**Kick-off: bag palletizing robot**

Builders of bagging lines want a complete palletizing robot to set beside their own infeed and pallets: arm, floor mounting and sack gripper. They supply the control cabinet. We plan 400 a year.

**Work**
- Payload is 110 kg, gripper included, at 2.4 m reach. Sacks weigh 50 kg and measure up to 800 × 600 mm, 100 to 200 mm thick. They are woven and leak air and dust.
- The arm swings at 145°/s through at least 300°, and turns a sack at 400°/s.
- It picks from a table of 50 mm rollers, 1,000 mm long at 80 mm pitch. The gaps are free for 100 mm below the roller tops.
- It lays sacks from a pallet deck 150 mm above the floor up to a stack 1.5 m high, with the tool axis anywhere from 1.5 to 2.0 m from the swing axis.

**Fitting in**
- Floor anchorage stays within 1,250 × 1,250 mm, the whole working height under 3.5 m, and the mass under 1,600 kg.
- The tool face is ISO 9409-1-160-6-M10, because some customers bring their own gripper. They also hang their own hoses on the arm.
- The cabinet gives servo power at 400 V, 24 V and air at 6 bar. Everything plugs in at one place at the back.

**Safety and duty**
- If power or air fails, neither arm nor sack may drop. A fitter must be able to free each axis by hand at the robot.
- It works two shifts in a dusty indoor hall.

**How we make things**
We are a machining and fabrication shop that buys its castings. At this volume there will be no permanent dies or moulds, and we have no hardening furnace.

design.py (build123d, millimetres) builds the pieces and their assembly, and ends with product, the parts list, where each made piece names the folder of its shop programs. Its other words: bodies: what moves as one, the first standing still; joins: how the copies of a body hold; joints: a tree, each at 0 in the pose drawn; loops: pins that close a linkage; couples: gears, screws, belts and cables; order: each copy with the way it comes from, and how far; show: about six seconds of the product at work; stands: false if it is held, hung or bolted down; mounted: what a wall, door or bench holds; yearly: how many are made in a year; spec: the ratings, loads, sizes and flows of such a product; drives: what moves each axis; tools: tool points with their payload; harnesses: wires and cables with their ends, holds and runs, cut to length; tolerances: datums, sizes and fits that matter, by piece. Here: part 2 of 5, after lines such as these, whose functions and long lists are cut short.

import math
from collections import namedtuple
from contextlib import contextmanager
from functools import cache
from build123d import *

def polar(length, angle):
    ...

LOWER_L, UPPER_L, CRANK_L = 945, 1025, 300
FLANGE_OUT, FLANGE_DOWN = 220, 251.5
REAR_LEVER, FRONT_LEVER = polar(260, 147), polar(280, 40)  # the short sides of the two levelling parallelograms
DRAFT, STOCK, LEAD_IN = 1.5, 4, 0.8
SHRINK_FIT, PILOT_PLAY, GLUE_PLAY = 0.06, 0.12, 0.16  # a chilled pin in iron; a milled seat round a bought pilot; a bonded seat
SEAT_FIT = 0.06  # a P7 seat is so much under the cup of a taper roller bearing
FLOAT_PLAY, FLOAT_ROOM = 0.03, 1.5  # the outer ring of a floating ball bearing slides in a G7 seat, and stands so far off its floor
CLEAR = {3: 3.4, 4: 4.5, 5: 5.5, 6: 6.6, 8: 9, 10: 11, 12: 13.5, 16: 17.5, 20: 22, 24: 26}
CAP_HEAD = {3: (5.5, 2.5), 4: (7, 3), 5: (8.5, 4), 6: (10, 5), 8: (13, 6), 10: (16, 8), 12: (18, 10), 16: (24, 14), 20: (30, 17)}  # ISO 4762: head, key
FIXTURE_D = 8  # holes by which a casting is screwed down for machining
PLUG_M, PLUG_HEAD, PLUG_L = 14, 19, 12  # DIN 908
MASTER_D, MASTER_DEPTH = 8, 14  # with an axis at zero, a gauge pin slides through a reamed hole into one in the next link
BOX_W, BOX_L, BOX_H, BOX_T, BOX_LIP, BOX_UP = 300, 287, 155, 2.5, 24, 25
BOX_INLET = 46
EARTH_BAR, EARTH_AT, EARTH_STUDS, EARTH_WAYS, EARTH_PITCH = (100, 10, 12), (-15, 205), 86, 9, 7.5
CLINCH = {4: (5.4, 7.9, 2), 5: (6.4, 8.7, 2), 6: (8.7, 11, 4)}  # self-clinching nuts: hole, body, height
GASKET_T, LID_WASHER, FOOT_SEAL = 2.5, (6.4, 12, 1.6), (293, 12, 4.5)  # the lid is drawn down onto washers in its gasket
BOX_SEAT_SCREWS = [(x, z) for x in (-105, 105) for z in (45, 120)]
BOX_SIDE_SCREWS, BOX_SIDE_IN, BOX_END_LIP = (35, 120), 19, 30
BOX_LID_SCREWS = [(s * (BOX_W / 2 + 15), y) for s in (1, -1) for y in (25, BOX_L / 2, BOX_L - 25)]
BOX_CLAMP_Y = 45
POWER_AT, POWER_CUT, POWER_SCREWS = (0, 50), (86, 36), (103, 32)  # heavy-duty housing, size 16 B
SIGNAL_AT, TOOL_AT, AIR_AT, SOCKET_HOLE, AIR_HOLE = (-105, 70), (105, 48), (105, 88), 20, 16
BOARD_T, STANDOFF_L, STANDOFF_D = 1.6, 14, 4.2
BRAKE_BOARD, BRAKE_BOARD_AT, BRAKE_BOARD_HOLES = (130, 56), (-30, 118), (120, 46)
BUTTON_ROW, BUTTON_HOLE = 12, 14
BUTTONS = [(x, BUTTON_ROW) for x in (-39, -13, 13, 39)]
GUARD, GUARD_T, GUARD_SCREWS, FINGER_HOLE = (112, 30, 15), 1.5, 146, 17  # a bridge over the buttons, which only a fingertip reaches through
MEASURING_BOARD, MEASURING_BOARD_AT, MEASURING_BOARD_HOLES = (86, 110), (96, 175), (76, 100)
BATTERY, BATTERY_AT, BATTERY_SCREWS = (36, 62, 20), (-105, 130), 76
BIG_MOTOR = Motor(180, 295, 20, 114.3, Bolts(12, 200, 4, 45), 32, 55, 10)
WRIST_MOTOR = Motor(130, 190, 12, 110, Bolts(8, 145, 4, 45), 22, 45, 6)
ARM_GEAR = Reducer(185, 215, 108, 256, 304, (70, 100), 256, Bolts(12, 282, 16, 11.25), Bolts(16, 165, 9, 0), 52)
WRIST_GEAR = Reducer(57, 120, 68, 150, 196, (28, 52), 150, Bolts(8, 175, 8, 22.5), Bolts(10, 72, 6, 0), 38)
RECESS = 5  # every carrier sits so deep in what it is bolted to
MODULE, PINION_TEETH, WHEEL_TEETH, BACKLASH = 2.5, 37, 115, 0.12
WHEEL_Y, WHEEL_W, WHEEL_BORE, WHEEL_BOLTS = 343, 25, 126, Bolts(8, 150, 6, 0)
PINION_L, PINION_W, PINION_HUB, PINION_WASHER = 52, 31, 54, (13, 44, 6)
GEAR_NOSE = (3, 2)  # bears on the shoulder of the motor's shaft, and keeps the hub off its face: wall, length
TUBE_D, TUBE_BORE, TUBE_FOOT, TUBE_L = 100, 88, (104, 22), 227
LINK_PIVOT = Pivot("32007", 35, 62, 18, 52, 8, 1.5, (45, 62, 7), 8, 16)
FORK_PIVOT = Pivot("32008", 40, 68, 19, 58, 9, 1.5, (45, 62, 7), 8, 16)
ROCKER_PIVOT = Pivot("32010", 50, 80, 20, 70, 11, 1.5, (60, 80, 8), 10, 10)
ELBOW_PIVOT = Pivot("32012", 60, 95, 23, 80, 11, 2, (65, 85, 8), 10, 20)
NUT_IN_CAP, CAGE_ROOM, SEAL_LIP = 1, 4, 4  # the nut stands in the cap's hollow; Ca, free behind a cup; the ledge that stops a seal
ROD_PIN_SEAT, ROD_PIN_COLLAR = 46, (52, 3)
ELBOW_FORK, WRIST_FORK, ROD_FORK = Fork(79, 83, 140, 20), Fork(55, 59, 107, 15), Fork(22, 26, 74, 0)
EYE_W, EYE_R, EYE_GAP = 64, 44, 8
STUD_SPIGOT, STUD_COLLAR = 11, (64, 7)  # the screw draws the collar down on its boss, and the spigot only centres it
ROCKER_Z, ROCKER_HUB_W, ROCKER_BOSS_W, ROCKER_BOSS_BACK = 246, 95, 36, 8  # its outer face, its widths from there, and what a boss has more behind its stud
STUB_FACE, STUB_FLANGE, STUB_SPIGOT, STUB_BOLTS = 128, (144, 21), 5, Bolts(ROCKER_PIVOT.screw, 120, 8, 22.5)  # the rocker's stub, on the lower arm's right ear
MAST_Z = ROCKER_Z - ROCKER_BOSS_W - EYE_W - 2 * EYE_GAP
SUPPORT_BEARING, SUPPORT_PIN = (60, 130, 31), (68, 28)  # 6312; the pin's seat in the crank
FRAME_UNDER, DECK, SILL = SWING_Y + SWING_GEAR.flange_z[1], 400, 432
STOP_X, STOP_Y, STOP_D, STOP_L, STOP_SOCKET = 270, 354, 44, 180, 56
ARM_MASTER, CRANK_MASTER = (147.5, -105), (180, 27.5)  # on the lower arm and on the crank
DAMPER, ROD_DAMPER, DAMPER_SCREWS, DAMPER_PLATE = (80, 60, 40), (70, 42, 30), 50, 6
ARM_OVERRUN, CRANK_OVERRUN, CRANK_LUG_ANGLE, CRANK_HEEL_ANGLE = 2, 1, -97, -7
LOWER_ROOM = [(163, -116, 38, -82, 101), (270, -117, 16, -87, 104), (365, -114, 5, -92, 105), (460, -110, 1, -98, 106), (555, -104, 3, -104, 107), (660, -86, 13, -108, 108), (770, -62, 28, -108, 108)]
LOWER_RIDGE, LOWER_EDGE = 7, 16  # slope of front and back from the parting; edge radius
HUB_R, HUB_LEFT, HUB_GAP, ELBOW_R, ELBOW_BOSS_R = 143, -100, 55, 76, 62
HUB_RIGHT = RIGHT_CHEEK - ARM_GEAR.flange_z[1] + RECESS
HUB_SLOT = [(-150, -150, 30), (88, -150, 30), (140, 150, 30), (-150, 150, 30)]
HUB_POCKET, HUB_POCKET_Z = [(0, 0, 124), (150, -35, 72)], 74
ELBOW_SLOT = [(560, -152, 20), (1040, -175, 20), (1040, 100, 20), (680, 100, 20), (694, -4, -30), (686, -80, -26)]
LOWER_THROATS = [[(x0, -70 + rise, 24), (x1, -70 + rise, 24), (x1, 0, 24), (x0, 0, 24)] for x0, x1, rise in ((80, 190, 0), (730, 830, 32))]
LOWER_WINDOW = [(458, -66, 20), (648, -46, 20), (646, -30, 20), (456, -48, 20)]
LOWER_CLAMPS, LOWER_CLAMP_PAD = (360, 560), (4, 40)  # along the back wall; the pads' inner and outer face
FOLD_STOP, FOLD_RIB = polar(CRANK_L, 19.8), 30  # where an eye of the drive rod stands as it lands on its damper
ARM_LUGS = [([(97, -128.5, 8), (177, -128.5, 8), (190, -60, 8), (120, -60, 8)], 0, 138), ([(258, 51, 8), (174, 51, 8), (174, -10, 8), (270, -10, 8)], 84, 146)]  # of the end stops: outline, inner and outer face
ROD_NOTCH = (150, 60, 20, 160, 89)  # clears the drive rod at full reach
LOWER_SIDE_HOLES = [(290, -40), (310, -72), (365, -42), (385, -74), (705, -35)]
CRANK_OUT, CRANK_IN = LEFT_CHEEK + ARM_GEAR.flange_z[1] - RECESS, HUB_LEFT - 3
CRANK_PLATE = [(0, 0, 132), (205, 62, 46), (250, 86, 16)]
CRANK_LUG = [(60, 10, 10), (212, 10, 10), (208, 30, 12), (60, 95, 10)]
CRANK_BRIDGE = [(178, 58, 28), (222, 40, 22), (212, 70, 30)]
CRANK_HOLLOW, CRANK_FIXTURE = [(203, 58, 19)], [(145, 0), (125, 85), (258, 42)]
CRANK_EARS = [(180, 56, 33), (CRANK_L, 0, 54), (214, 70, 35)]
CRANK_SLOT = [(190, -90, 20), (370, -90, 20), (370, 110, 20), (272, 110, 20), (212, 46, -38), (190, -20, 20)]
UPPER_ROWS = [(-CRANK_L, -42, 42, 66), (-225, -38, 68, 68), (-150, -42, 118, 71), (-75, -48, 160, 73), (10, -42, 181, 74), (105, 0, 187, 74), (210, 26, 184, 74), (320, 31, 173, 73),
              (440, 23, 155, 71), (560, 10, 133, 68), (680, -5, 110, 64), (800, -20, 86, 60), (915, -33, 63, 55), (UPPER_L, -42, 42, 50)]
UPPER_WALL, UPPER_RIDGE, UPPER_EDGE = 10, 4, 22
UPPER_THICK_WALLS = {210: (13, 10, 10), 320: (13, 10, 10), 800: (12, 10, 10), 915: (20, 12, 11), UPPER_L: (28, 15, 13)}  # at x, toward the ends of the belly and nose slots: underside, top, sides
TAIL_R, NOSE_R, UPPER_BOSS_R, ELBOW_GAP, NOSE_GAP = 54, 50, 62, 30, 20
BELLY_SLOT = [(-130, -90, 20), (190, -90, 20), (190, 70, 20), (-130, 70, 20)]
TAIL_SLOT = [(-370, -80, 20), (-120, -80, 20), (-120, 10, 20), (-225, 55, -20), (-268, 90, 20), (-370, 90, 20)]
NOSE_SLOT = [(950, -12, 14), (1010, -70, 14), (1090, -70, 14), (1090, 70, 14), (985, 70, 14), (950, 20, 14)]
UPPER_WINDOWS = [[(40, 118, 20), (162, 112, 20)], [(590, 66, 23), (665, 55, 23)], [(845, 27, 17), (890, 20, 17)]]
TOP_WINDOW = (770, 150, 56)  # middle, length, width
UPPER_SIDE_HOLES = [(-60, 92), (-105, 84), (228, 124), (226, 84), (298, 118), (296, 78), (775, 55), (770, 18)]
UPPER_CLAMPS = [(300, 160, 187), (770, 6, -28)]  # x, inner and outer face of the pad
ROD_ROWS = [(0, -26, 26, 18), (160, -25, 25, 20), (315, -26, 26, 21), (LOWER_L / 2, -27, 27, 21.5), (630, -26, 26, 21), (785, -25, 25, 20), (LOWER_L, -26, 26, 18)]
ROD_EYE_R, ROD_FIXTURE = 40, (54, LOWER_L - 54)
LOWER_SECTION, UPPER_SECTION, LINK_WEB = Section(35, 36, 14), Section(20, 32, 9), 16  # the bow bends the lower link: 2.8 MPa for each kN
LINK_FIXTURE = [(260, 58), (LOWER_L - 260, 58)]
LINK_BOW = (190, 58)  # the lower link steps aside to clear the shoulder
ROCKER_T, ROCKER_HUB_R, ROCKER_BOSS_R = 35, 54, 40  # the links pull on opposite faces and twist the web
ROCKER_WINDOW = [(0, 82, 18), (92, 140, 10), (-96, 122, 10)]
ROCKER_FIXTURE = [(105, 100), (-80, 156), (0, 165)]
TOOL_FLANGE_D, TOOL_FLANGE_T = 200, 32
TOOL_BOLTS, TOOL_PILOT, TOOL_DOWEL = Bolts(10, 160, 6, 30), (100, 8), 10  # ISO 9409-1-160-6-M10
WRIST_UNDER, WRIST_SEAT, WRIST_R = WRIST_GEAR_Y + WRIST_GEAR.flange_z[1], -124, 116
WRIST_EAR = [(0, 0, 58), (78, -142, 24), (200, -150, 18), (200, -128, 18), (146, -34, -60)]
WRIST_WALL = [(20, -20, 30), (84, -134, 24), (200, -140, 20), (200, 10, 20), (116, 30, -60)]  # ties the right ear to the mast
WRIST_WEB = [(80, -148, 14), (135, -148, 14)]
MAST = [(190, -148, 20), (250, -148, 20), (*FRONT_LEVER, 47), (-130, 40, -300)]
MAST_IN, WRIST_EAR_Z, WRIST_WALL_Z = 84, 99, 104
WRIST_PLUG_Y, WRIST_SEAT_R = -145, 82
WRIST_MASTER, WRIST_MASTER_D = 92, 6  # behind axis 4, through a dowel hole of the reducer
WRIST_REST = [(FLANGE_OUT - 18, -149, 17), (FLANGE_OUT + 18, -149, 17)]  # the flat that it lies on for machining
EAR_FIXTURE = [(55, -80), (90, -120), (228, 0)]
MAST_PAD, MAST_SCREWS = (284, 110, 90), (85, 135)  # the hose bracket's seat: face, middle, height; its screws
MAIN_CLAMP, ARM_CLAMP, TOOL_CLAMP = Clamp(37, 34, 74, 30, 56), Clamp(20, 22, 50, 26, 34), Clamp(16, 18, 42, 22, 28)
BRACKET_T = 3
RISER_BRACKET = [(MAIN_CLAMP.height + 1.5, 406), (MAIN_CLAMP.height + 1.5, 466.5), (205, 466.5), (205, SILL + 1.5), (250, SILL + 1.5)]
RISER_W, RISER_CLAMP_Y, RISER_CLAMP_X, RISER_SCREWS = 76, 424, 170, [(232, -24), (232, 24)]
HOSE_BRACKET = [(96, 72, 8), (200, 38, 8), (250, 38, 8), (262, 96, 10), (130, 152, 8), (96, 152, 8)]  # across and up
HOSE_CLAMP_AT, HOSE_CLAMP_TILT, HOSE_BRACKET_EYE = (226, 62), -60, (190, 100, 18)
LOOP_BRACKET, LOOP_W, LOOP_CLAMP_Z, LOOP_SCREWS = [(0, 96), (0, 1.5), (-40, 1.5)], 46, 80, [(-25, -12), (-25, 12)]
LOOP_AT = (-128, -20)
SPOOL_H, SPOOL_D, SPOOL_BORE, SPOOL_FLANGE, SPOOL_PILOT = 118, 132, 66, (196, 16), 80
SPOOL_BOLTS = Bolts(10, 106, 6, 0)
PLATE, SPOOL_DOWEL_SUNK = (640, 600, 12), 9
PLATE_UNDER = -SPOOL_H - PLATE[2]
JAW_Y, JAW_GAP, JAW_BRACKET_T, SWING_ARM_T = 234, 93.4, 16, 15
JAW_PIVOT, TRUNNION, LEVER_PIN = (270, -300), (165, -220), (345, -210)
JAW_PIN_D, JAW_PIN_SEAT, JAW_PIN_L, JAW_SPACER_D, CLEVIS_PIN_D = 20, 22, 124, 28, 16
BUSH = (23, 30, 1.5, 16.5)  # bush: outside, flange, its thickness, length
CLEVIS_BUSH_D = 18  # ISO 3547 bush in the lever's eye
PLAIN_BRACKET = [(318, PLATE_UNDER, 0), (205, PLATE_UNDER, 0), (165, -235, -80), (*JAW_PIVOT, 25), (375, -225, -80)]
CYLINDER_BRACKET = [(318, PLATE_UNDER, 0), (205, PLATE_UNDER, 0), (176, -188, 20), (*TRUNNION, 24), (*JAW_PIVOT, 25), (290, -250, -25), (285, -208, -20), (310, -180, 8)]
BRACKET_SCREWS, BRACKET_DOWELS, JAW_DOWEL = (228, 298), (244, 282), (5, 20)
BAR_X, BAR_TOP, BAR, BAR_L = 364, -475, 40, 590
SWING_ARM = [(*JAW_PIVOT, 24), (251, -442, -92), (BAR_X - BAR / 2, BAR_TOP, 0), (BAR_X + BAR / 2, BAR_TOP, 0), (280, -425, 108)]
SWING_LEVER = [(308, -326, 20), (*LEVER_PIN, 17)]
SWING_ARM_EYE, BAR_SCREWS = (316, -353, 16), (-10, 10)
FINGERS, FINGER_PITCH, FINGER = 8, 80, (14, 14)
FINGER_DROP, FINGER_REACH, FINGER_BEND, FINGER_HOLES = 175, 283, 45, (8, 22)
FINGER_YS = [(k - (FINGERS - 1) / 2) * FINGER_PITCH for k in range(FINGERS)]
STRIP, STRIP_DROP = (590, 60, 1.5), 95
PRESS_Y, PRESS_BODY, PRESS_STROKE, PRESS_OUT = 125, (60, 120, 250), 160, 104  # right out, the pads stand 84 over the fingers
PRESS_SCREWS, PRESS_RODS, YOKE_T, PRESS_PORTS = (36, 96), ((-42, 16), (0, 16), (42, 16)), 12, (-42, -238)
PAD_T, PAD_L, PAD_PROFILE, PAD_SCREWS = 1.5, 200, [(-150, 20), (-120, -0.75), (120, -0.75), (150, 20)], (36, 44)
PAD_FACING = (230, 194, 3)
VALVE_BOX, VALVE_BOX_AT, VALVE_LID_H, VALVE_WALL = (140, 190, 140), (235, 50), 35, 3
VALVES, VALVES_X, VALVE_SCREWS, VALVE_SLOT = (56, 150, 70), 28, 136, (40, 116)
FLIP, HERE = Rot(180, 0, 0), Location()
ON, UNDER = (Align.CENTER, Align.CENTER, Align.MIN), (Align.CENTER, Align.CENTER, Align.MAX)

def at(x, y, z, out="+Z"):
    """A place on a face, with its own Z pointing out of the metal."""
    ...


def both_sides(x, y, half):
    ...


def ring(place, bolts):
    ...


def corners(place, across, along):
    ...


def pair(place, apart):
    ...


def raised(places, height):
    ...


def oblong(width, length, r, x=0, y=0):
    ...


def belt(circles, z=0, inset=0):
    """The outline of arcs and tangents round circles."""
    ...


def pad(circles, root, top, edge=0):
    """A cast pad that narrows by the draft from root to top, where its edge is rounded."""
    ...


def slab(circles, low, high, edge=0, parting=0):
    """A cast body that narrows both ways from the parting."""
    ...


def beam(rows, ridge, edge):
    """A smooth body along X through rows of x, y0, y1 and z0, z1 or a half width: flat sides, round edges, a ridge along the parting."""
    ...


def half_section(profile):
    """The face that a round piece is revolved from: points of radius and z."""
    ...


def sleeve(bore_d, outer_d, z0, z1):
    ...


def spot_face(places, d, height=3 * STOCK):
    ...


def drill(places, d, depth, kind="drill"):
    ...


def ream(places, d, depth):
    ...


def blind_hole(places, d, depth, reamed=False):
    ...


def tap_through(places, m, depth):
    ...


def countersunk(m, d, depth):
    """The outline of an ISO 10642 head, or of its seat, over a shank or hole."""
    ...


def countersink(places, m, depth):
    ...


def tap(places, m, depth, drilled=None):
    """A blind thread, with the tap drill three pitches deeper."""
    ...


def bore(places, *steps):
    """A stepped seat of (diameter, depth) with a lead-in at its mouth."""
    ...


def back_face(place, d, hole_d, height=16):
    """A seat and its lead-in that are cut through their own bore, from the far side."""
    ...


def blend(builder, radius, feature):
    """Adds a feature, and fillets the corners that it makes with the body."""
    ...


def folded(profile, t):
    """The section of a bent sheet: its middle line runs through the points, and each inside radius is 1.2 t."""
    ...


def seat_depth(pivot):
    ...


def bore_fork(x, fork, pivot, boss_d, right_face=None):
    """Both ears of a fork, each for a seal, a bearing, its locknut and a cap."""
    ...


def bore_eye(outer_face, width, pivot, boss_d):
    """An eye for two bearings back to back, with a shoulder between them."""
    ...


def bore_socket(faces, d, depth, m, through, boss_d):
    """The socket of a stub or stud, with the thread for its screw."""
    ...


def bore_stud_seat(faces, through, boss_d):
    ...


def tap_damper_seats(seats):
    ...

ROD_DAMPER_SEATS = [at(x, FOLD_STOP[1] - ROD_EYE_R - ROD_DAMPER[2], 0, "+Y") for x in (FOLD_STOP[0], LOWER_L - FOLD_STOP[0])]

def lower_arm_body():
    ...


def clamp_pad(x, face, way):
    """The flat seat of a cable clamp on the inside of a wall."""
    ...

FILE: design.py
@cache
def lower_arm_rooms():
    ribs = [seat * Pos(0, 0, 20 - FOLD_RIB) * Rot(90, 0, 0) * slab(oblong(ROD_DAMPER[0] + 16, 40, 12), -HUB_RIGHT, HUB_RIGHT) for seat in ROD_DAMPER_SEATS]
    room = beam(LOWER_ROOM, LOWER_RIDGE, LOWER_EDGE - 6).cut(*ribs, *(clamp_pad(x, LOWER_CLAMP_PAD[0], "-Y") for x in LOWER_CLAMPS))
    return [room, pad(HUB_POCKET, 20, HUB_POCKET_Z, 10), slab(HUB_SLOT, -HUB_GAP, HUB_GAP, 26), slab(ELBOW_SLOT, -ELBOW_FORK.gap, ELBOW_FORK.gap, 16),
            *(slab(throat, -45, 45, 20) for throat in LOWER_THROATS), slab(oblong(*ROD_NOTCH), -32, 32, 8), slab(LOWER_WINDOW, -155, 155),
            *(seat * pad(oblong(ROD_DAMPER[0] + 10, ROD_DAMPER[1] + 10, 10), 35, 0, 2) for seat in ROD_DAMPER_SEATS)]


@cache
def make_lower_arm():
    drive, support = at(0, 0, HUB_RIGHT), at(0, 0, HUB_LEFT, "-Z")
    with BuildPart() as arm:
        add(lower_arm_body())
        for room in lower_arm_rooms():
            add(room, mode=Mode.SUBTRACT)
        spot_face([drive, support], 2 * HUB_R, 6 * STOCK)
        bore([drive], (ARM_GEAR.output + PILOT_PLAY, RECESS), (100, HUB_RIGHT - HUB_GAP + 1))
        tap(ring(drive * Pos(0, 0, -RECESS), ARM_GEAR.output_bolts), 16, 29)
        bore([support], (SUPPORT_BEARING[1] + FLOAT_PLAY, SUPPORT_BEARING[2] + FLOAT_ROOM), (SUPPORT_BEARING[1] - 10, -HUB_LEFT - HUB_GAP + 1))
        bore_fork(LOWER_L, ELBOW_FORK, ELBOW_PIVOT, 2 * ELBOW_BOSS_R + 6, STUB_FACE)
        tap(ring(at(LOWER_L, 0, STUB_FACE), STUB_BOLTS), STUB_BOLTS.m, 23)
        heads = [place for x in LOWER_CLAMPS for place in pair(at(x, LOWER_CLAMP_PAD[1], 0, "+Y"), ARM_CLAMP.screws)]
        countersink(heads, 6, LOWER_CLAMP_PAD[1] - LOWER_CLAMP_PAD[0])
        tap_damper_seats(ROD_DAMPER_SEATS)
        blind_hole([at(*ARM_MASTER, ARM_LUGS[0][2])], MASTER_D, MASTER_DEPTH, reamed=True)
        tap_through([place for x, y in LOWER_SIDE_HOLES for place in both_sides(x, y, 123)], 8, 42)  # for the user's own hose holders
    return arm.part


@cache
def crank_body():
    with BuildPart() as body:
        add(slab(CRANK_PLATE, CRANK_OUT + 6, CRANK_IN - 5, 8, CRANK_IN - 17))
        blend(body, 4, slab([(0, 0, ARM_GEAR.output / 2 + 14)], CRANK_OUT - STOCK, CRANK_IN - 10, 0, CRANK_IN - 17))
        blend(body, 4, pad([(0, 0, SUPPORT_PIN[0] / 2 + 16)], CRANK_IN - 10, CRANK_IN + STOCK))
        add(Rot(0, 0, CRANK_LUG_ANGLE) * slab(CRANK_LUG, CRANK_OUT + 6, CRANK_IN - 5, 3, CRANK_IN - 17))
        add(pad(CRANK_BRIDGE, CRANK_IN - 15, -ROD_FORK.gap))
        blend(body, 6, slab(CRANK_EARS, -ROD_FORK.face + 5, ROD_FORK.face - 5, 6, -ROD_FORK.face + 15))
        blend(body, 4, slab([(CRANK_L, 0, TAIL_R - 8)], -ROD_FORK.face - STOCK, ROD_FORK.face + STOCK, 0, -ROD_FORK.face + 15))
    return body.part


@cache
def crank_rooms():
    return [slab(CRANK_SLOT, -ROD_FORK.gap, ROD_FORK.gap, 6), slab(CRANK_HOLLOW, CRANK_OUT - 30, ROD_FORK.face + 30, 0, CRANK_IN - 17)]


@cache
def make_crank():
    drive, support = at(0, 0, CRANK_OUT, "-Z"), at(0, 0, CRANK_IN)
    with BuildPart() as crank:
        add(crank_body())
        add(crank_rooms(), mode=Mode.SUBTRACT)
        spot_face([drive], ARM_GEAR.output + 32)
        spot_face([support], SUPPORT_PIN[0] + 36)
        bore([drive], (ARM_GEAR.output + PILOT_PLAY, RECESS))
        tap(ring(drive * Pos(0, 0, -RECESS), ARM_GEAR.output_bolts), 16, 29)
        blind_hole([at(*CRANK_MASTER, CRANK_OUT + 6, "-Z")], MASTER_D, MASTER_DEPTH, reamed=True)
        bore([support], SUPPORT_PIN, (SUPPORT_PIN[0] - 12, CRANK_IN - CRANK_OUT))
        bore_fork(CRANK_L, ROD_FORK, FORK_PIVOT, 2 * TAIL_R - 10)
        drill([at(x, y, CRANK_IN) for x, y in CRANK_FIXTURE[:2]] + both_sides(*CRANK_FIXTURE[2], ROD_FORK.face), FIXTURE_D, ROD_FORK.face)
    return crank.part


@cache
def upper_arm_body():
    with BuildPart() as body:
        add(beam(UPPER_ROWS, UPPER_RIDGE, UPPER_EDGE))
        for x, r, half in ((-CRANK_L, TAIL_R, ROD_FORK.face), (0, UPPER_BOSS_R, ELBOW_FORK.tongue), (UPPER_L, NOSE_R, WRIST_FORK.tongue)):
            blend(body, 4, slab([(x, 0, r)], -half - STOCK, half + STOCK, 6))
        blend(body, 4, [slab(oblong(40, 20, 6, x, outer - math.copysign(10, outer)), -32, 32, 4) for x, inner, outer in UPPER_CLAMPS])
    return body.part


@cache
def upper_arm_rooms():
    rows = []
    for x, y0, y1, half in UPPER_ROWS[1:]:
        under, top, side = UPPER_THICK_WALLS.get(x, [UPPER_WALL] * 3)
        rows.append((x, y0 + under, y1 - top - 2 * (x < 0), half - side))
    bosses = [Solid.make_cylinder(r - 4, 200, Plane((x, 0, -100))) for x, r in ((0, UPPER_BOSS_R - 8), (UPPER_L, NOSE_R - 4))]
    pads = [clamp_pad(x, inner, "-Y" if outer > inner else "+Y") for x, inner, outer in UPPER_CLAMPS]
    middle, length, width = TOP_WINDOW
    return [beam(rows, UPPER_RIDGE, UPPER_EDGE - UPPER_WALL).cut(*bosses, *pads),
            slab(BELLY_SLOT, -ELBOW_GAP, ELBOW_GAP, 8), slab(TAIL_SLOT, -ROD_FORK.gap, ROD_FORK.gap, 6), slab(NOSE_SLOT, -NOSE_GAP, NOSE_GAP, 6),
            slab(oblong(length, 110, 24, middle, 100), -width / 2, width / 2, 18), *(slab([(x, y, r + 2) for x, y, r in window], -105, 105) for window in UPPER_WINDOWS)]


@cache
def make_upper_arm():
    with BuildPart() as arm:
        add(upper_arm_body())
        for room in upper_arm_rooms():
            add(room, mode=Mode.SUBTRACT)
        bore_fork(-CRANK_L, ROD_FORK, FORK_PIVOT, 2 * TAIL_R)
        bore_socket(both_sides(0, 0, ELBOW_FORK.tongue), ELBOW_PIVOT.seal[0], ELBOW_FORK.socket, ELBOW_PIVOT.screw, ELBOW_FORK.tongue - 1, 2 * UPPER_BOSS_R)
        bore_socket(both_sides(UPPER_L, 0, WRIST_FORK.tongue), FORK_PIVOT.seal[0], WRIST_FORK.socket, FORK_PIVOT.screw, WRIST_FORK.tongue - 1, 2 * NOSE_R)
        for x, inner, outer in UPPER_CLAMPS:
            heads = pair(at(x, outer, 0, "+Y" if outer > inner else "-Y"), ARM_CLAMP.screws)
            countersink(heads, 6, abs(outer - inner))
        tap_through([place for x, y in UPPER_SIDE_HOLES for place in both_sides(x, y, 76)], 8, 32)  # for the user's own equipment
    return arm.part


@cache
def drive_rod_body():
    with BuildPart() as body:
        add(beam(ROD_ROWS, 12, 13))
        blend(body, 4, [slab([(x, 0, ROD_EYE_R)], -ROD_FORK.tongue - STOCK, ROD_FORK.tongue + STOCK, 3) for x in (0, LOWER_L)])
    return body.part


@cache
def make_drive_rod():
    faces = both_sides(0, 0, ROD_FORK.tongue) + both_sides(LOWER_L, 0, ROD_FORK.tongue)
    with BuildPart() as rod:
        add(drive_rod_body())
        spot_face(faces, 2 * ROD_EYE_R + 2)
        bore(faces[::2], (ROD_PIN_SEAT, 2 * ROD_FORK.tongue))
        drill([at(x, 0, ROD_FORK.tongue) for x in ROD_FIXTURE], FIXTURE_D, 2 * ROD_FORK.tongue)
    return rod.part


def link_outline(length, half, bow, short=0):
    """A strip from eye to eye, straight or bowed, that ends so far short of both."""
    if not bow:
        return [(short, 0, half), (length - short, 0, half)]
    run, rise = bow
    end, bend = short * rise / run, 150
    return [(short, end, half), (run + 20, rise - bend, half - bend), (length - run - 20, rise - bend, half - bend),
            (length - short, end, half), (length - run - 20, rise - bend, half + bend), (run + 20, rise - bend, half + bend)]


@cache
def link_body(length, section, bow):
    """An I-section between two eyes."""
    with BuildPart() as body:
        add(slab(link_outline(length, section.half, bow), -section.thick / 2, section.thick / 2, 4))
        blend(body, 6, [slab([(x, 0, EYE_R)], -EYE_W / 2 - STOCK, EYE_W / 2 + STOCK, 6) for x in (0, length)])
        add([pad(link_outline(length, section.half - section.rim, bow, 80), s * (section.thick / 2 + 1), s * LINK_WEB / 2, 5) for s in (1, -1)], mode=Mode.SUBTRACT)
    return body.part


@cache
def make_lower_link():
    with BuildPart() as link:
        add(link_body(LOWER_L, LOWER_SECTION, LINK_BOW))
        for x in (0, LOWER_L):
            bore_eye(at(x, 0, EYE_W / 2), EYE_W, LINK_PIVOT, 2 * EYE_R + 2)
        drill([at(x, y, LINK_WEB / 2) for x, y in LINK_FIXTURE], FIXTURE_D, LINK_WEB)
    return link.part


@cache
def make_upper_link():
    with BuildPart() as link:
        add(link_body(UPPER_L, UPPER_SECTION, None))
        for face in (at(0, 0, -EYE_W / 2, "-Z"), at(UPPER_L, 0, EYE_W / 2)):
            bore_eye(face, EYE_W, LINK_PIVOT, 2 * EYE_R + 2)
    return link.part


@cache
def rocker_body():
    """Z = 0 is the middle of its web."""
    half = ROCKER_BOSS_W / 2 + STOCK
    with BuildPart() as body:
        add(slab([(0, 0, ROCKER_HUB_R - 14), (*FRONT_LEVER, ROCKER_BOSS_R - 14), (*REAR_LEVER, ROCKER_BOSS_R - 14)], -ROCKER_T / 2, ROCKER_T / 2, 8))
        back = half + ROCKER_BOSS_BACK
        blend(body, 4, [slab([(*FRONT_LEVER, ROCKER_BOSS_R)], -half, back, 4), slab([(*REAR_LEVER, ROCKER_BOSS_R)], STOCK - back, half, 4)])
        blend(body, 4, slab([(0, 0, ROCKER_HUB_R)], half - ROCKER_HUB_W - 2 * STOCK, half, 4))
        add([pad(ROCKER_WINDOW, s * ROCKER_T, 0) for s in (1, -1)], mode=Mode.SUBTRACT)
    return body.part


@cache
def make_rocker():
    half = ROCKER_BOSS_W / 2
    with BuildPart() as rocker:
        add(rocker_body())
        bore_eye(at(0, 0, half), ROCKER_HUB_W, ROCKER_PIVOT, 2 * ROCKER_HUB_R + 2)
        bore_stud_seat([at(*REAR_LEVER, half), at(*FRONT_LEVER, -half, "-Z")], ROCKER_BOSS_W + ROCKER_BOSS_BACK + STOCK, 2 * ROCKER_BOSS_R + 2)
        spot_face([at(*FRONT_LEVER, half + ROCKER_BOSS_BACK)], 2 * ROCKER_BOSS_R + 2)
        drill([at(x, y, ROCKER_T / 2) for x, y in ROCKER_FIXTURE], FIXTURE_D, ROCKER_T)
    return rocker.part


WRIST_MOTOR_SEAT, WRIST_GEAR_SEAT = at(FLANGE_OUT, WRIST_SEAT, 0, "+Y"), at(FLANGE_OUT, WRIST_UNDER, 0, "-Y")
WRIST_PLUG_SEAT = at(FLANGE_OUT + WRIST_R - 3, WRIST_PLUG_Y, 0, "+X")
MAST_HOLES = [at(MAST_PAD[0], y, (MAST_IN + MAST_Z) / 2 - 2, "+X") for y in MAST_SCREWS]


@cache
def wrist_housing_body():
    face, middle, height = MAST_PAD
    with BuildPart() as body:
        with Locations(WRIST_GEAR_SEAT * Pos(0, 0, -1)):
            Cylinder(WRIST_R, WRIST_SEAT - WRIST_UNDER - 3, align=UNDER)
        fillet(body.edges().filter_by(GeomType.CIRCLE), 4)
        add([WRIST_GEAR_SEAT * pad([(0, 0, WRIST_GEAR.flange / 2)], -5, STOCK), WRIST_MOTOR_SEAT * pad([(0, 0, WRIST_SEAT_R)], -5, STOCK)])
        for s in (1, -1):
            add(pad(WRIST_EAR, s * WRIST_FORK.gap, s * WRIST_EAR_Z, 8).cut(WRIST_MOTOR_SEAT * Solid.make_cylinder(WRIST_SEAT_R + 6, WRIST_MOTOR.length)))
            blend(body, 6, pad([(0, 0, NOSE_R - 2)], s * (WRIST_EAR_Z - 10), s * (WRIST_FORK.face + STOCK), 5))
        add(pad(WRIST_REST, 12 - WRIST_R, -WRIST_R - 1))
        add(slab(WRIST_WEB, -WRIST_FORK.gap - 5, WRIST_FORK.gap + 5))
        add(slab(MAST, MAST_IN, MAST_Z - 4, 8, MAST_IN + 10))
        add(slab(WRIST_WALL, MAST_IN - 4, WRIST_WALL_Z, 6, MAST_IN + 10))
        blend(body, 3, pad([(*FRONT_LEVER, ROCKER_BOSS_R - 6)], MAST_Z - 12, MAST_Z + STOCK))
        blend(body, 4, slab(oblong(40, height, 8, face + STOCK - 20, middle), MAST_IN + 3, MAST_Z - 7, 3, MAST_IN + 10))
    return body.part


@cache
def make_wrist_housing():
    with BuildPart() as housing:
        add(wrist_housing_body())
        spot_face([WRIST_GEAR_SEAT], WRIST_GEAR.flange + 2)
        bore([WRIST_GEAR_SEAT], (WRIST_GEAR.pilot + PILOT_PLAY / 2, WRIST_GEAR.length - WRIST_GEAR.flange_z[1] + 2), (WRIST_MOTOR.pilot + PILOT_PLAY / 2, WRIST_SEAT - WRIST_UNDER + STOCK))
        tap(ring(WRIST_GEAR_SEAT, WRIST_GEAR.case_bolts), 8, 19)
        back_face(WRIST_MOTOR_SEAT, 2 * WRIST_SEAT_R + 8, WRIST_MOTOR.pilot + PILOT_PLAY / 2)
        tap(ring(WRIST_MOTOR_SEAT, WRIST_MOTOR.bolts), 8, 16)
        bore_fork(0, WRIST_FORK, FORK_PIVOT, 2 * NOSE_R)
        bore_stud_seat([at(*FRONT_LEVER, MAST_Z)], MAST_Z - MAST_IN, 2 * ROCKER_BOSS_R)
        with Locations(at(MAST_PAD[0], MAST_PAD[1], MAST_Z - 20, "+X")):
            Box(60, MAST_PAD[2] + 4, 2 * STOCK, align=ON, mode=Mode.SUBTRACT)
        tap(MAST_HOLES, 8, 16)
        spot_face([WRIST_PLUG_SEAT], PLUG_HEAD + 5)
        tap([WRIST_PLUG_SEAT], PLUG_M, PLUG_L + 3, WRIST_R - 50)  # the oil is filled and sucked out here
        ream([WRIST_GEAR_SEAT * Pos(-WRIST_MASTER)], WRIST_MASTER_D, WRIST_SEAT - WRIST_UNDER)
        drill([place for x, y in EAR_FIXTURE for place in both_sides(x, y, MAST_Z)][:-1], FIXTURE_D, MAST_Z - WRIST_FORK.gap)
    return housing.part


# ======== Turned pieces: each is revolved from its list of (radius, z)
def stepped(*steps, start=0):
    """The outside of a shaft of (diameter, end) steps, chamfered at both ends."""
    points, z = [], start
    for d, end in steps:
        points += [(d / 2, z), (d / 2, end)]
        z = end
    (r0, z0), (r1, z1) = points[0], points[-1]
    return [(r0 - 1, z0), (r0, z0 + 1), *points[1:-1], (r1, z1 - 1), (r1 - 1, z1)]


def coned(profile, d, *ends):
    """The seal's track ends in a cone, over which the lip slides on."""
    for z in ends:
        k, cone = profile.index((d / 2, z)), [(d / 2, z - math.copysign(2, z)), (d / 2 - 1, z)]
        profile = [*profile[:k], *(cone if z > 0 else cone[::-1]), *profile[k + 1:]]
    return profile


def stub_profile(pivot, seat, track, length, *foot):
    """A stub that one sunk cap screw draws into its socket; the head bears at seat, and the seal's track ends at track."""
    head, hole = CAP_HEAD[pivot.screw][0] / 2 + 1, CLEAR[pivot.screw] / 2
    return [*coned(stepped(*foot, (pivot.seal[0], track), (pivot.d, length)), pivot.seal[0], track), (head, length), (head, seat), (hole, seat), (hole, 0)]


def shaft_end(face, pivot):
    return face - pivot.cap + NUT_IN_CAP + 1


def track_end(fork, pivot):
    return fork.face - seat_depth(pivot) - CAGE_ROOM / 2


def stub_root(fork):
    return fork.tongue - fork.socket


ELBOW_STUB_L, ELBOW_TRACK = (z - stub_root(ELBOW_FORK) for z in (shaft_end(ELBOW_FORK.face, ELBOW_PIVOT), track_end(ELBOW_FORK, ELBOW_PIVOT)))
WRIST_STUB_L, WRIST_TRACK = (z - stub_root(WRIST_FORK) for z in (shaft_end(WRIST_FORK.face, FORK_PIVOT), track_end(WRIST_FORK, FORK_PIVOT)))
ROCKER_STUB_L, ROCKER_TRACK = (z - STUB_FACE for z in (shaft_end(ROCKER_Z, ROCKER_PIVOT), ROCKER_Z - ROCKER_HUB_W + ROCKER_PIVOT.seal[2] + 1))
STUD_L, STUD_TRACK = shaft_end(STUD_SPIGOT + EYE_GAP + EYE_W, LINK_PIVOT), STUD_SPIGOT + EYE_GAP + LINK_PIVOT.seal[2] + 1

ROD_PIN_END, ROD_TRACK = shaft_end(ROD_FORK.face, FORK_PIVOT), track_end(ROD_FORK, FORK_PIVOT)
ELBOW_STUB_SEAT, ROCKER_STUB_SEAT, WRIST_STUB_SEAT, STUD_SEAT = 48, 10, 42, 59
STUB_HOLLOW = (ELBOW_PIVOT.nut + 4, shaft_end(ELBOW_FORK.face, ELBOW_PIVOT) + 2 - STUB_FACE)  # the rocker's stub is also the cap over the elbow's locknut
STOP_THREAD, WHEEL_WEB, TOOL_FLANGE_SINK, SPOOL_SPIGOT = 33, 12, TOOL_PILOT[1] + 10.5, TOOL_PILOT[1] - 1
JAW_SPACER_L = (JAW_GAP - SWING_ARM_T) / 2 - BUSH[2] - 0.2

ELBOW_STUB = stub_profile(ELBOW_PIVOT, ELBOW_STUB_SEAT, ELBOW_TRACK, ELBOW_STUB_L)
WRIST_STUB = stub_profile(FORK_PIVOT, WRIST_STUB_SEAT, WRIST_TRACK, WRIST_STUB_L)
LINK_STUD = stub_profile(LINK_PIVOT, STUD_SEAT, STUD_TRACK, STUD_L, (LINK_PIVOT.seal[0], STUD_SPIGOT), (STUD_COLLAR[0], STUD_SPIGOT + STUD_COLLAR[1]))
ROCKER_STUB = [*coned(stepped((ELBOW_PIVOT.outer - SEAT_FIT - 0.04, 0), STUB_FLANGE, (ROCKER_PIVOT.seal[0], ROCKER_TRACK), (ROCKER_PIVOT.d, ROCKER_STUB_L), start=-STUB_SPIGOT), ROCKER_PIVOT.seal[0], ROCKER_TRACK),
               (0, ROCKER_STUB_L), (0, -STUB_SPIGOT)]
ROD_PIN = [(0, -ROD_PIN_END), *coned(stepped((FORK_PIVOT.d, -ROD_TRACK), (FORK_PIVOT.seal[0], -ROD_FORK.tongue), (ROD_PIN_SEAT + SHRINK_FIT, ROD_FORK.tongue), (ROD_PIN_COLLAR[0], ROD_FORK.tongue + ROD_PIN_COLLAR[1]),
                                             (FORK_PIVOT.seal[0], ROD_TRACK), (FORK_PIVOT.d, ROD_PIN_END), start=-ROD_PIN_END), FORK_PIVOT.seal[0], ROD_TRACK, -ROD_TRACK), (0, ROD_PIN_END)]
SUPPORT_SHOULDER = SUPPORT_PIN[1] + HUB_LEFT - CRANK_IN
CRANK_PIN = [(0, 0), *stepped((SUPPORT_PIN[0] + 0.09, SUPPORT_SHOULDER), (SUPPORT_BEARING[0] + 0.01, SUPPORT_SHOULDER + SUPPORT_BEARING[2])), (0, SUPPORT_SHOULDER + SUPPORT_BEARING[2])]
STOP_PIN = [(0, 0), *stepped((STOP_D - 0.1, STOP_L)), (0, STOP_L)]
JAW_PIN = [(0, -JAW_PIN_L / 2), *stepped((JAW_PIN_D - 0.06, -SWING_ARM_T / 2 - JAW_SPACER_L), (JAW_SPACER_D, -SWING_ARM_T / 2), (JAW_PIN_SEAT + 0.06, SWING_ARM_T / 2 - 0.5),
                                         (JAW_PIN_D - 0.06, JAW_PIN_L / 2), start=-JAW_PIN_L / 2), (0, JAW_PIN_L / 2)]
CABLE_TUBE = [*stepped((TUBE_FOOT[0] - GLUE_PLAY, TUBE_FOOT[1]), (TUBE_D, TUBE_L)), (TUBE_BORE / 2 + 2, TUBE_L), (TUBE_BORE / 2, TUBE_L - 2), (TUBE_BORE / 2, 3), (TUBE_BORE / 2 + 3, 0)]
JAW_SPACER = [*stepped((JAW_SPACER_D, JAW_SPACER_L)), (JAW_PIN_D / 2 + 0.25, JAW_SPACER_L), (JAW_PIN_D / 2 + 0.25, 0)]
PINION_BLANK = [(BIG_MOTOR.shaft / 2, 0), (MODULE * (PINION_TEETH + 2) / 2, 0), (MODULE * (PINION_TEETH + 2) / 2, PINION_W), (PINION_HUB / 2, PINION_W), (PINION_HUB / 2, PINION_L - GEAR_NOSE[1]),
                (BIG_MOTOR.shaft / 2 + GEAR_NOSE[0], PINION_L - GEAR_NOSE[1]), (BIG_MOTOR.shaft / 2 + GEAR_NOSE[0], PINION_L), (BIG_MOTOR.shaft / 2 + 0.5, PINION_L), (BIG_MOTOR.shaft / 2, PINION_L - 0.5)]
WHEEL_R = MODULE * (WHEEL_TEETH + 2) / 2
WHEEL_BLANK = [(WHEEL_BORE / 2 + 1, 0), (WHEEL_R, 0), (WHEEL_R, WHEEL_W), (WHEEL_R - 18, WHEEL_W), (WHEEL_R - 18, WHEEL_WEB), (WHEEL_BORE / 2, WHEEL_WEB), (WHEEL_BORE / 2, 1)]
TOOL_FLANGE = [*stepped((TOOL_FLANGE_D, TOOL_FLANGE_T)), (WRIST_GEAR.output / 2 + 1, TOOL_FLANGE_T), (WRIST_GEAR.output / 2, TOOL_FLANGE_T - 1), (WRIST_GEAR.output / 2, TOOL_FLANGE_T - RECESS),
               (20, TOOL_FLANGE_T - RECESS), (20, TOOL_PILOT[1]), (TOOL_PILOT[0] / 2, TOOL_PILOT[1]), (TOOL_PILOT[0] / 2, 1), (TOOL_PILOT[0] / 2 + 1, 0)]
SPOOL = [*stepped((SPOOL_PILOT - 0.1, -SPOOL_H), (SPOOL_D, -SPOOL_FLANGE[1]), (SPOOL_FLANGE[0], 0), (TOOL_PILOT[0] - 0.1, SPOOL_SPIGOT), start=-SPOOL_H - 6), (SPOOL_BORE / 2, SPOOL_SPIGOT), (SPOOL_BORE / 2, -SPOOL_H - 6)]


def turned(profile):
    with BuildPart() as piece:
        revolve(half_section(profile), Axis.Z)
    return piece.part


@cache
def make_elbow_stub():
    return turned(ELBOW_STUB)


@cache
def make_rocker_stub():
    with BuildPart() as stub:
        revolve(half_section(ROCKER_STUB), Axis.Z)
        bore([at(0, 0, -STUB_SPIGOT, "-Z")], (STUB_HOLLOW[0], STUB_SPIGOT + STUB_HOLLOW[1]))
        drill(ring(at(0, 0, STUB_FLANGE[1]), STUB_BOLTS), CLEAR[STUB_BOLTS.m], STUB_FLANGE[1])
        spot_face(ring(at(0, 0, ROCKER_STUB_SEAT), STUB_BOLTS), 18)
    return stub.part


@cache
def make_wrist_stub():
    return turned(WRIST_STUB)


@cache
def make_link_stud():
    return turned(LINK_STUD)


@cache
def make_rod_pin():
    return turned(ROD_PIN)


@cache
def make_crank_pin():
    return turned(CRANK_PIN)


@cache
def make_cable_tube():
    return turned(CABLE_TUBE)


@cache
def make_jaw_spacer():
    return turned(JAW_SPACER)


@cache
def make_jaw_pin():
    return turned(JAW_PIN)


@cache
def make_stop_pin():
    with BuildPart() as pin:
        revolve(half_section(STOP_PIN), Axis.Z)
        tap([FLIP], 16, STOP_THREAD)
    return pin.part


def involute_teeth(teeth):
    """A spur gear's face, 20 degrees, with a tooth on +X."""
    pitch_r = MODULE * teeth / 2
    base_r, tip_r, root_r = pitch_r * math.cos(math.radians(20)), pitch_r + MODULE, pitch_r - 1.25 * MODULE

    def unrolled(r):
        angle = math.acos(min(base_r / r, 1))
        return math.tan(angle) - angle

    def flank(r, middle, side):
        return polar(r, middle + side * math.degrees((math.pi * MODULE / 2 - BACKLASH) / (2 * pitch_r) + unrolled(pitch_r) - unrolled(r)))

    edges, step, low_r = [], 360 / teeth, max(base_r, root_r)
    for middle in (k * step for k in range(teeth)):
        for side in (-1, 1):
            edges.append(Edge.make_three_point_arc(*(flank(r, middle, side) for r in (low_r, pitch_r, tip_r))))
            if low_r > root_r:
                edges.append(Edge.make_line(flank(root_r, middle, side), flank(low_r, middle, side)))
        edges += [Edge.make_line(flank(tip_r, middle, -1), flank(tip_r, middle, 1)), Edge.make_line(flank(root_r, middle, 1), flank(root_r, middle + step, -1))]
    return Face(Wire.combine(edges)[0])


def keyway_top(motor):
    """From the axis to the floor of the hub's keyway, DIN 6885."""
    return motor.shaft / 2 + {10: 3.3, 6: 2.8}[motor.key]


def cut_keyway(motor, z0, z1):
    with Locations((0, 0, z0)):
        Box(keyway_top(motor), motor.key, z1 - z0, align=(Align.MIN, Align.CENTER, Align.MIN), mode=Mode.SUBTRACT)


@cache
def make_swing_pinion():
    with BuildPart() as pinion:
        revolve(half_section(PINION_BLANK), Axis.Z)
        extrude(involute_teeth(PINION_TEETH), PINION_L, dir=(0, 0, 1), mode=Mode.INTERSECT)
        cut_keyway(BIG_MOTOR, 0, PINION_L)
    return pinion.part


@cache
def make_swing_wheel():
    with BuildPart() as wheel:
        extrude(involute_teeth(WHEEL_TEETH), WHEEL_W, dir=(0, 0, 1))
        revolve(half_section([(0, 0), (0, WHEEL_W), *WHEEL_BLANK[3:], WHEEL_BLANK[0]]), Axis.Z, mode=Mode.SUBTRACT)
        drill(ring(at(0, 0, WHEEL_WEB), WHEEL_BOLTS), CLEAR[WHEEL_BOLTS.m], WHEEL_WEB)
    return wheel.part


@cache
def make_tool_flange():
    """The tool face, ISO 9409-1-160-6-M10, lies at z = 0."""
    with BuildPart() as flange:
        revolve(half_section(TOOL_FLANGE), Axis.Z)
        tap_through(ring(FLIP, TOOL_BOLTS), TOOL_BOLTS.m, TOOL_FLANGE_T)
        ream([FLIP * Pos(TOOL_BOLTS.circle / 2)], TOOL_DOWEL, TOOL_FLANGE_T)
        drill(ring(FLIP, WRIST_GEAR.output_bolts), CLEAR[10], TOOL_FLANGE_T)
        spot_face(ring(at(0, 0, TOOL_FLANGE_SINK, "-Z"), WRIST_GEAR.output_bolts), 18)
        blind_hole([at(0, WRIST_MASTER, TOOL_FLANGE_T)], WRIST_MASTER_D, MASTER_DEPTH, reamed=True)
    return flange.part


@cache
def make_spool():
    with BuildPart() as spool:
        revolve(half_section(SPOOL), Axis.Z)
        drill(ring(HERE, TOOL_BOLTS), CLEAR[TOOL_BOLTS.m], SPOOL_FLANGE[1])
        blind_hole([Pos(TOOL_BOLTS.circle / 2)], TOOL_DOWEL, SPOOL_DOWEL_SUNK + 1, reamed=True)
        tap(ring(at(0, 0, -SPOOL_H, "-Z"), SPOOL_BOLTS), SPOOL_BOLTS.m, 24)
    return spool.part


# ======== Sheet metal: each is folded in the XZ plane and runs along Y
# The box's sheets are drawn as cut: before bending, their outer edges and the guard's finger holes are deburred and rounded to 0.3, but not the holes for press-in parts.
def mirrored(half):
    return [(-x, z) for x, z in reversed(half)] + half


TROUGH = mirrored([((BOX_W - BOX_T) / 2, BOX_T / 2), ((BOX_W - BOX_T) / 2, BOX_H - BOX_T / 2), (BOX_W / 2 + BOX_LIP, BOX_H - BOX_T / 2)])
BOX_END = mirrored([(BOX_W / 2 - 1.5 * BOX_T, -BOX_T / 2), (BOX_W / 2 - 1.5 * BOX_T, -BOX_END_LIP)])
BOX_END_FOOT = 2.2 * BOX_T
BOX_END_NUTS = [[at(s * (BOX_W / 2 - 2 * BOX_T), y, -BOX_SIDE_IN, out) for y in BOX_SIDE_SCREWS] for s, out in ((1, "-X"), (-1, "+X"))]
BOX_CLAMP_SEAT = at(0, BOX_CLAMP_Y, BOX_T) * Rot(0, 0, 90)
EARTH_SEATS = pair(at(*EARTH_AT, 0) * Rot(0, 0, 90), EARTH_STUDS)
GUARD_PROFILE = mirrored([(GUARD[0] / 2, GUARD[2] - GUARD_T / 2), (GUARD[0] / 2, GUARD_T / 2), (GUARD_SCREWS / 2 + 8, GUARD_T / 2)])
GUARD_SEAT, GUARD_FEET = at(*BRAKE_BOARD_AT, 0) * Pos(0, BUTTON_ROW), pair(Rot(0, 0, 90), GUARD_SCREWS)
RISER_SEATS = [at(MAIN_CLAMP.height, 0, RISER_CLAMP_Y, "-X"), at(RISER_CLAMP_X, 0, RISER_BRACKET[1][1] + BRACKET_T / 2)]
LOOP_SEAT = at(BRACKET_T / 2, 0, LOOP_CLAMP_Z, "+X")
HOSE_SEAT = at(*HOSE_CLAMP_AT, BRACKET_T) * Rot(0, 0, HOSE_CLAMP_TILT)


def fold(profile, t, y0, y1):
    extrude(Plane.XZ.offset(-y0) * folded(profile, t), y1 - y0, dir=(0, 1, 0))


@cache
def make_box_trough():
    with BuildPart() as trough:
        fold(TROUGH, BOX_T, 0, BOX_L)
        ream([at(x, y, BOX_H) for x, y in BOX_LID_SCREWS] + pair(at(*BATTERY_AT, BOX_T), BATTERY_SCREWS), CLINCH[5][0], BOX_T)
        drill([at(BOX_W / 2, y, z, "+X") for y in (BOX_SIDE_IN, BOX_L - BOX_SIDE_IN) for z in BOX_SIDE_SCREWS], CLEAR[5], BOX_W)
        ream(pair(BOX_CLAMP_SEAT, MAIN_CLAMP.screws), CLINCH[6][0], BOX_T)
        ream(corners(at(*MEASURING_BOARD_AT, BOX_T), *MEASURING_BOARD_HOLES), STANDOFF_D, BOX_T)
        ream(raised(EARTH_SEATS, BOX_T), 5, BOX_T)
    return trough.part


def box_end():
    fold(BOX_END, BOX_T, BOX_END_FOOT, BOX_H)
    ream([place * FLIP for side in BOX_END_NUTS for place in raised(side, -BOX_T)], CLINCH[5][0], BOX_T)


@cache
def make_box_front():
    with BuildPart() as front:
        box_end()
        drill([at(0, BOX_T + MAIN_CLAMP.height, 0)], BOX_INLET, BOX_T)
        drill([at(x, y, 0) for x, y in BOX_SEAT_SCREWS], CLEAR[8], BOX_T)
    return front.part


@cache
def make_connector_plate():
    with BuildPart() as plate:
        box_end()
        with BuildSketch(), Locations(POWER_AT):
            RectangleRounded(*POWER_CUT, 3)  # panel cut-out of a size 16 B heavy-duty housing
        extrude(amount=-BOX_T, mode=Mode.SUBTRACT)
        ream(corners(at(*POWER_AT, 0), *POWER_SCREWS) + [GUARD_SEAT * foot for foot in GUARD_FEET], CLINCH[4][0], BOX_T)
        drill([at(*SIGNAL_AT, 0), at(*TOOL_AT, 0)], SOCKET_HOLE + 0.4, BOX_T)
        drill([at(*AIR_AT, 0)], AIR_HOLE + 0.4, BOX_T)
        ream(corners(at(*BRAKE_BOARD_AT, 0), *BRAKE_BOARD_HOLES), STANDOFF_D, BOX_T)
        drill([at(*BRAKE_BOARD_AT, 0) * Pos(spot) for spot in BUTTONS], BUTTON_HOLE, BOX_T)
    return plate.part


@cache
def make_button_guard():
    with BuildPart() as guard:
        fold(GUARD_PROFILE, GUARD_T, -GUARD[1] / 2, GUARD[1] / 2)
        drill([at(x, 0, GUARD[2]) for x, _ in BUTTONS], FINGER_HOLE, GUARD_T)
        drill(raised(GUARD_FEET, GUARD_T), CLEAR[4], GUARD_T)
    return guard.part


@cache
def make_box_lid():
    with BuildPart() as lid:
        with BuildSketch():
            RectangleRounded(BOX_W + 2 * BOX_LIP, BOX_L, 4, align=(Align.CENTER, Align.MIN))
            with Locations(*BOX_LID_SCREWS):
                Circle(CLEAR[5] / 2, mode=Mode.SUBTRACT)
        extrude(amount=BOX_T)
    return lid.part


@cache
def make_lid_gasket():
    with BuildPart() as gasket:
        with BuildSketch():
            with Locations((0, BOX_L / 2)):
                RectangleRounded(BOX_W + 2 * BOX_LIP, BOX_L, 4)
                RectangleRounded(BOX_W, BOX_L - 24, 6, mode=Mode.SUBTRACT)
            with Locations(*BOX_LID_SCREWS):
                Circle(LID_WASHER[1] / 2 + 0.25, mode=Mode.SUBTRACT)
        extrude(amount=GASKET_T)
    return gasket.part


@cache
def make_riser_bracket():
    with BuildPart() as bracket:
        fold(RISER_BRACKET, BRACKET_T, -RISER_W / 2, RISER_W / 2)
        drill(pair(RISER_SEATS[0], MAIN_CLAMP.screws) + pair(RISER_SEATS[1], ARM_CLAMP.screws), CLEAR[6], BRACKET_T)
        drill([at(x, y, SILL + BRACKET_T) for x, y in RISER_SCREWS], CLEAR[8], BRACKET_T)
    return bracket.part


@cache
def make_loop_bracket():
    with BuildPart() as bracket:
        fold(LOOP_BRACKET, BRACKET_T, -LOOP_W / 2, LOOP_W / 2)
        drill(pair(LOOP_SEAT, TOOL_CLAMP.screws) + [at(x, y, BRACKET_T) for x, y in LOOP_SCREWS], CLEAR[6], BRACKET_T)
    return bracket.part


@cache
def make_hose_bracket():
    *eye_at, eye_d = HOSE_BRACKET_EYE
    with BuildPart() as bracket:
        extrude(Face(belt(HOSE_BRACKET)), BRACKET_T)
        drill([at(place.position.Z, place.position.Y, BRACKET_T) for place in MAST_HOLES], CLEAR[8], BRACKET_T)
        drill(pair(HOSE_SEAT, TOOL_CLAMP.screws), CLEAR[6], BRACKET_T)
        drill([at(*eye_at, BRACKET_T)], eye_d, BRACKET_T)
    return bracket.part


def bare_board(size, holes):
    with BuildPart() as board:
        with BuildSketch():
            Rectangle(*size)
            with GridLocations(*holes, 2, 2):
                Circle(3.2 / 2, mode=Mode.SUBTRACT)
        extrude(amount=BOARD_T)
    return board.part


@cache
def make_brake_board():
    return bare_board(BRAKE_BOARD, BRAKE_BOARD_HOLES)


@cache
def make_measuring_board():
    return bare_board(MEASURING_BOARD, MEASURING_BOARD_HOLES)


# ======== Gripper
JAW_SIDES = [HERE, Rot(0, 0, 180)]
BRACKET_OFFSET = (JAW_GAP + JAW_BRACKET_T) / 2
BRACKET_HOLES, BRACKET_PINS = ([side * Pos(x, end * JAW_Y + s * BRACKET_OFFSET) for side in JAW_SIDES for end in (-1, 1) for s in (-1, 1) for x in xs] for xs in (BRACKET_SCREWS, BRACKET_DOWELS))
PRESS_HOLES = [place for s in (-1, 1) for place in corners(Pos(0, s * PRESS_Y), *PRESS_SCREWS)]
VALVES_AT = Pos(VALVE_BOX_AT[0] + VALVES_X, VALVE_BOX_AT[1])


@cache
def make_gripper_plate():
    length, width, t = PLATE
    with BuildPart() as plate:
        with BuildSketch():
            RectangleRounded(length, width, 4)
            with Locations(VALVES_AT):
                RectangleRounded(*VALVE_SLOT, 10, mode=Mode.SUBTRACT)
        extrude(amount=-t)
        bore([HERE], (SPOOL_PILOT, t))
        drill(ring(HERE, SPOOL_BOLTS), CLEAR[SPOOL_BOLTS.m], t)
        drill(BRACKET_HOLES + PRESS_HOLES, CLEAR[8], t)
        ream(BRACKET_PINS, JAW_DOWEL[0], t)
        drill(pair(VALVES_AT, VALVE_SCREWS), CLEAR[6], t)
        tap_through([Pos(LOOP_AT) * Pos(spot) for spot in LOOP_SCREWS], 6, t)
    return plate.part


def jaw_bracket(outline, bushes):
    with BuildPart() as bracket:
        extrude(Face(belt(outline)), JAW_BRACKET_T / 2, both=True)
        ream([at(*spot, JAW_BRACKET_T / 2) for spot in bushes], BUSH[0], JAW_BRACKET_T)
        tap([at(x, PLATE_UNDER, 0, "+Y") for x in BRACKET_SCREWS], 8, 21)
        blind_hole([at(x, PLATE_UNDER, 0, "+Y") for x in BRACKET_DOWELS], JAW_DOWEL[0], JAW_DOWEL[1] - PLATE[2] + 2, reamed=True)
    return bracket.part


@cache
def make_plain_bracket():
    return jaw_bracket(PLAIN_BRACKET, [JAW_PIVOT])


@cache
def make_cylinder_bracket():
    return jaw_bracket(CYLINDER_BRACKET, [JAW_PIVOT, TRUNNION])


def swing_arm(with_lever):
    *eye_at, eye_d = SWING_ARM_EYE
    with BuildPart() as arm:
        extrude(Face(belt(SWING_ARM)), SWING_ARM_T / 2, both=True)
        if with_lever:
            extrude(Face(belt(SWING_LEVER)), SWING_ARM_T / 2, both=True)
            fillet(arm.edges(Select.NEW).filter_by(Axis.Z), 8)
            ream([at(*LEVER_PIN, SWING_ARM_T / 2)], CLEVIS_BUSH_D, SWING_ARM_T)
        ream([at(*JAW_PIVOT, SWING_ARM_T / 2)], JAW_PIN_SEAT, SWING_ARM_T)
        with Locations(tuple(eye_at)):
            Hole(eye_d / 2)
        tap([at(BAR_X + x, BAR_TOP, 0, "-Y") for x in BAR_SCREWS], 8, 18)
        blind_hole([at(BAR_X, BAR_TOP, 0, "-Y")], JAW_DOWEL[0], JAW_DOWEL[1] / 2 + 2, reamed=True)
    return arm.part


@cache
def make_swing_arm():
    return swing_arm(with_lever=False)


@cache
def make_lever_arm():
    return swing_arm(with_lever=True)


@cache
def make_finger_bar():
    with BuildPart() as bar:
        Box(BAR, BAR_L, BAR, align=UNDER)
        drill([at(x, s * JAW_Y, 0) for x in BAR_SCREWS for s in (-1, 1)], CLEAR[8], BAR)
        blind_hole([at(0, s * JAW_Y, 0) for s in (-1, 1)], JAW_DOWEL[0], JAW_DOWEL[1] / 2 + 1, reamed=True)
        tap([at(-BAR / 2, y, -z, "-X") for y in FINGER_YS for z in FINGER_HOLES], 6, 18)
    return bar.part


@cache
def make_finger():
    thick, wide = FINGER
    with BuildPart() as finger:
        with BuildLine(Plane.XZ):
            FilletPolyline((0, 0), (0, -FINGER_DROP), (-FINGER_REACH, -FINGER_DROP), radius=FINGER_BEND)
        with BuildSketch():
            RectangleRounded(thick, wide, 2)
        sweep()
        drill([at(thick / 2, 0, -z, "+X") for z in FINGER_HOLES], CLEAR[6], thick)
    return finger.part


@cache
def make_side_strip():
    """It hangs by a tab under each finger's screws."""
    length, height, t = STRIP
    with BuildPart() as strip:
        with BuildSketch():
            RectangleRounded(height, length, 8)
            with Locations(*[(STRIP_DROP / 2, y) for y in FINGER_YS]):
                RectangleRounded(STRIP_DROP, FINGER[1] - 1, 3)
            with Locations(*[(STRIP_DROP - z, y) for y in FINGER_YS for z in FINGER_HOLES]):
                Circle(CLEAR[6] / 2, mode=Mode.SUBTRACT)
        extrude(amount=t)
    return strip.part


@cache
def make_press_pad():
    with BuildPart() as press_pad:
        fold(PAD_PROFILE, PAD_T, -PAD_L / 2, PAD_L / 2)
        drill(corners(HERE, *PAD_SCREWS), CLEAR[5], PAD_T)
    return press_pad.part


@cache
def make_pad_facing():
    with BuildPart() as facing:
        with BuildSketch():
            RectangleRounded(*PAD_FACING[:2], 10)
            with GridLocations(*PAD_SCREWS, 2, 2):
                Circle(6, mode=Mode.SUBTRACT)
        extrude(amount=PAD_FACING[2])
    return facing.part


# ======== Bought parts: their outsides and mounting faces
ORING_CORD, ORING_GROOVE = 2.5, (2, 3.4)


def hex_socket(across, top, depth):
    with BuildSketch(Plane.XY.offset(top), mode=Mode.PRIVATE) as key:
        RegularPolygon(across / 2, 6, major_radius=False)
    extrude(key.sketch, -depth, mode=Mode.SUBTRACT)


def hexagon(across, z0, z1):
    with BuildSketch(Plane.XY.offset(z0), mode=Mode.PRIVATE) as flats:
        RegularPolygon(across / 2, 6, major_radius=False)
    extrude(flats.sketch, z1 - z0)


def shank(m, length):
    return [(0, -length), (m / 2 - 0.5, -length), (m / 2, 0.5 - length), (m / 2, 0)]


def oring_groove(d, z):
    revolve(sleeve(d - 2 * ORING_GROOVE[0], d + 1, z - ORING_GROOVE[1] / 2, z + ORING_GROOVE[1] / 2), Axis.Z, mode=Mode.SUBTRACT)


@cache
def make_cap_screw(m, length):
    head, key = CAP_HEAD[m]
    with BuildPart() as screw:
        revolve(half_section([*shank(m, length), (head / 2, 0), (head / 2, 0.9 * m), (head / 2 - 0.1 * m, m), (0, m)]), Axis.Z)
        hex_socket(key, m, 0.55 * m)
    return screw.part


@cache
def make_button_screw(m, length):
    with BuildPart() as screw:
        revolve(half_section([*shank(m, length), (0.95 * m, 0), (0.9 * m, 0.2 * m), (0.42 * m, 0.55 * m), (0, 0.55 * m)]), Axis.Z)
        hex_socket(0.6 * m, 0.55 * m, 0.35 * m)
    return screw.part


@cache
def make_countersunk_screw(m, length):
    with BuildPart() as screw:
        revolve(half_section(countersunk(m, m, length)), Axis.Z)
        hex_socket(4, 0, 2.5)
    return screw.part


@cache
def make_base_bolt():
    with BuildPart() as bolt:
        revolve(half_section([*shank(24, 80), (0, 0)]), Axis.Z)
        hexagon(36, 0, 15)
    return bolt.part


@cache
def make_ring(bore_d, outer_d, height):
    """Washers and standoffs."""
    with BuildPart() as plain:
        revolve(sleeve(bore_d, outer_d, 0, height), Axis.Z)
    return plain.part


@cache
def make_dowel(d, length):
    return turned([(0, 0), *stepped((d, length)), (0, length)])
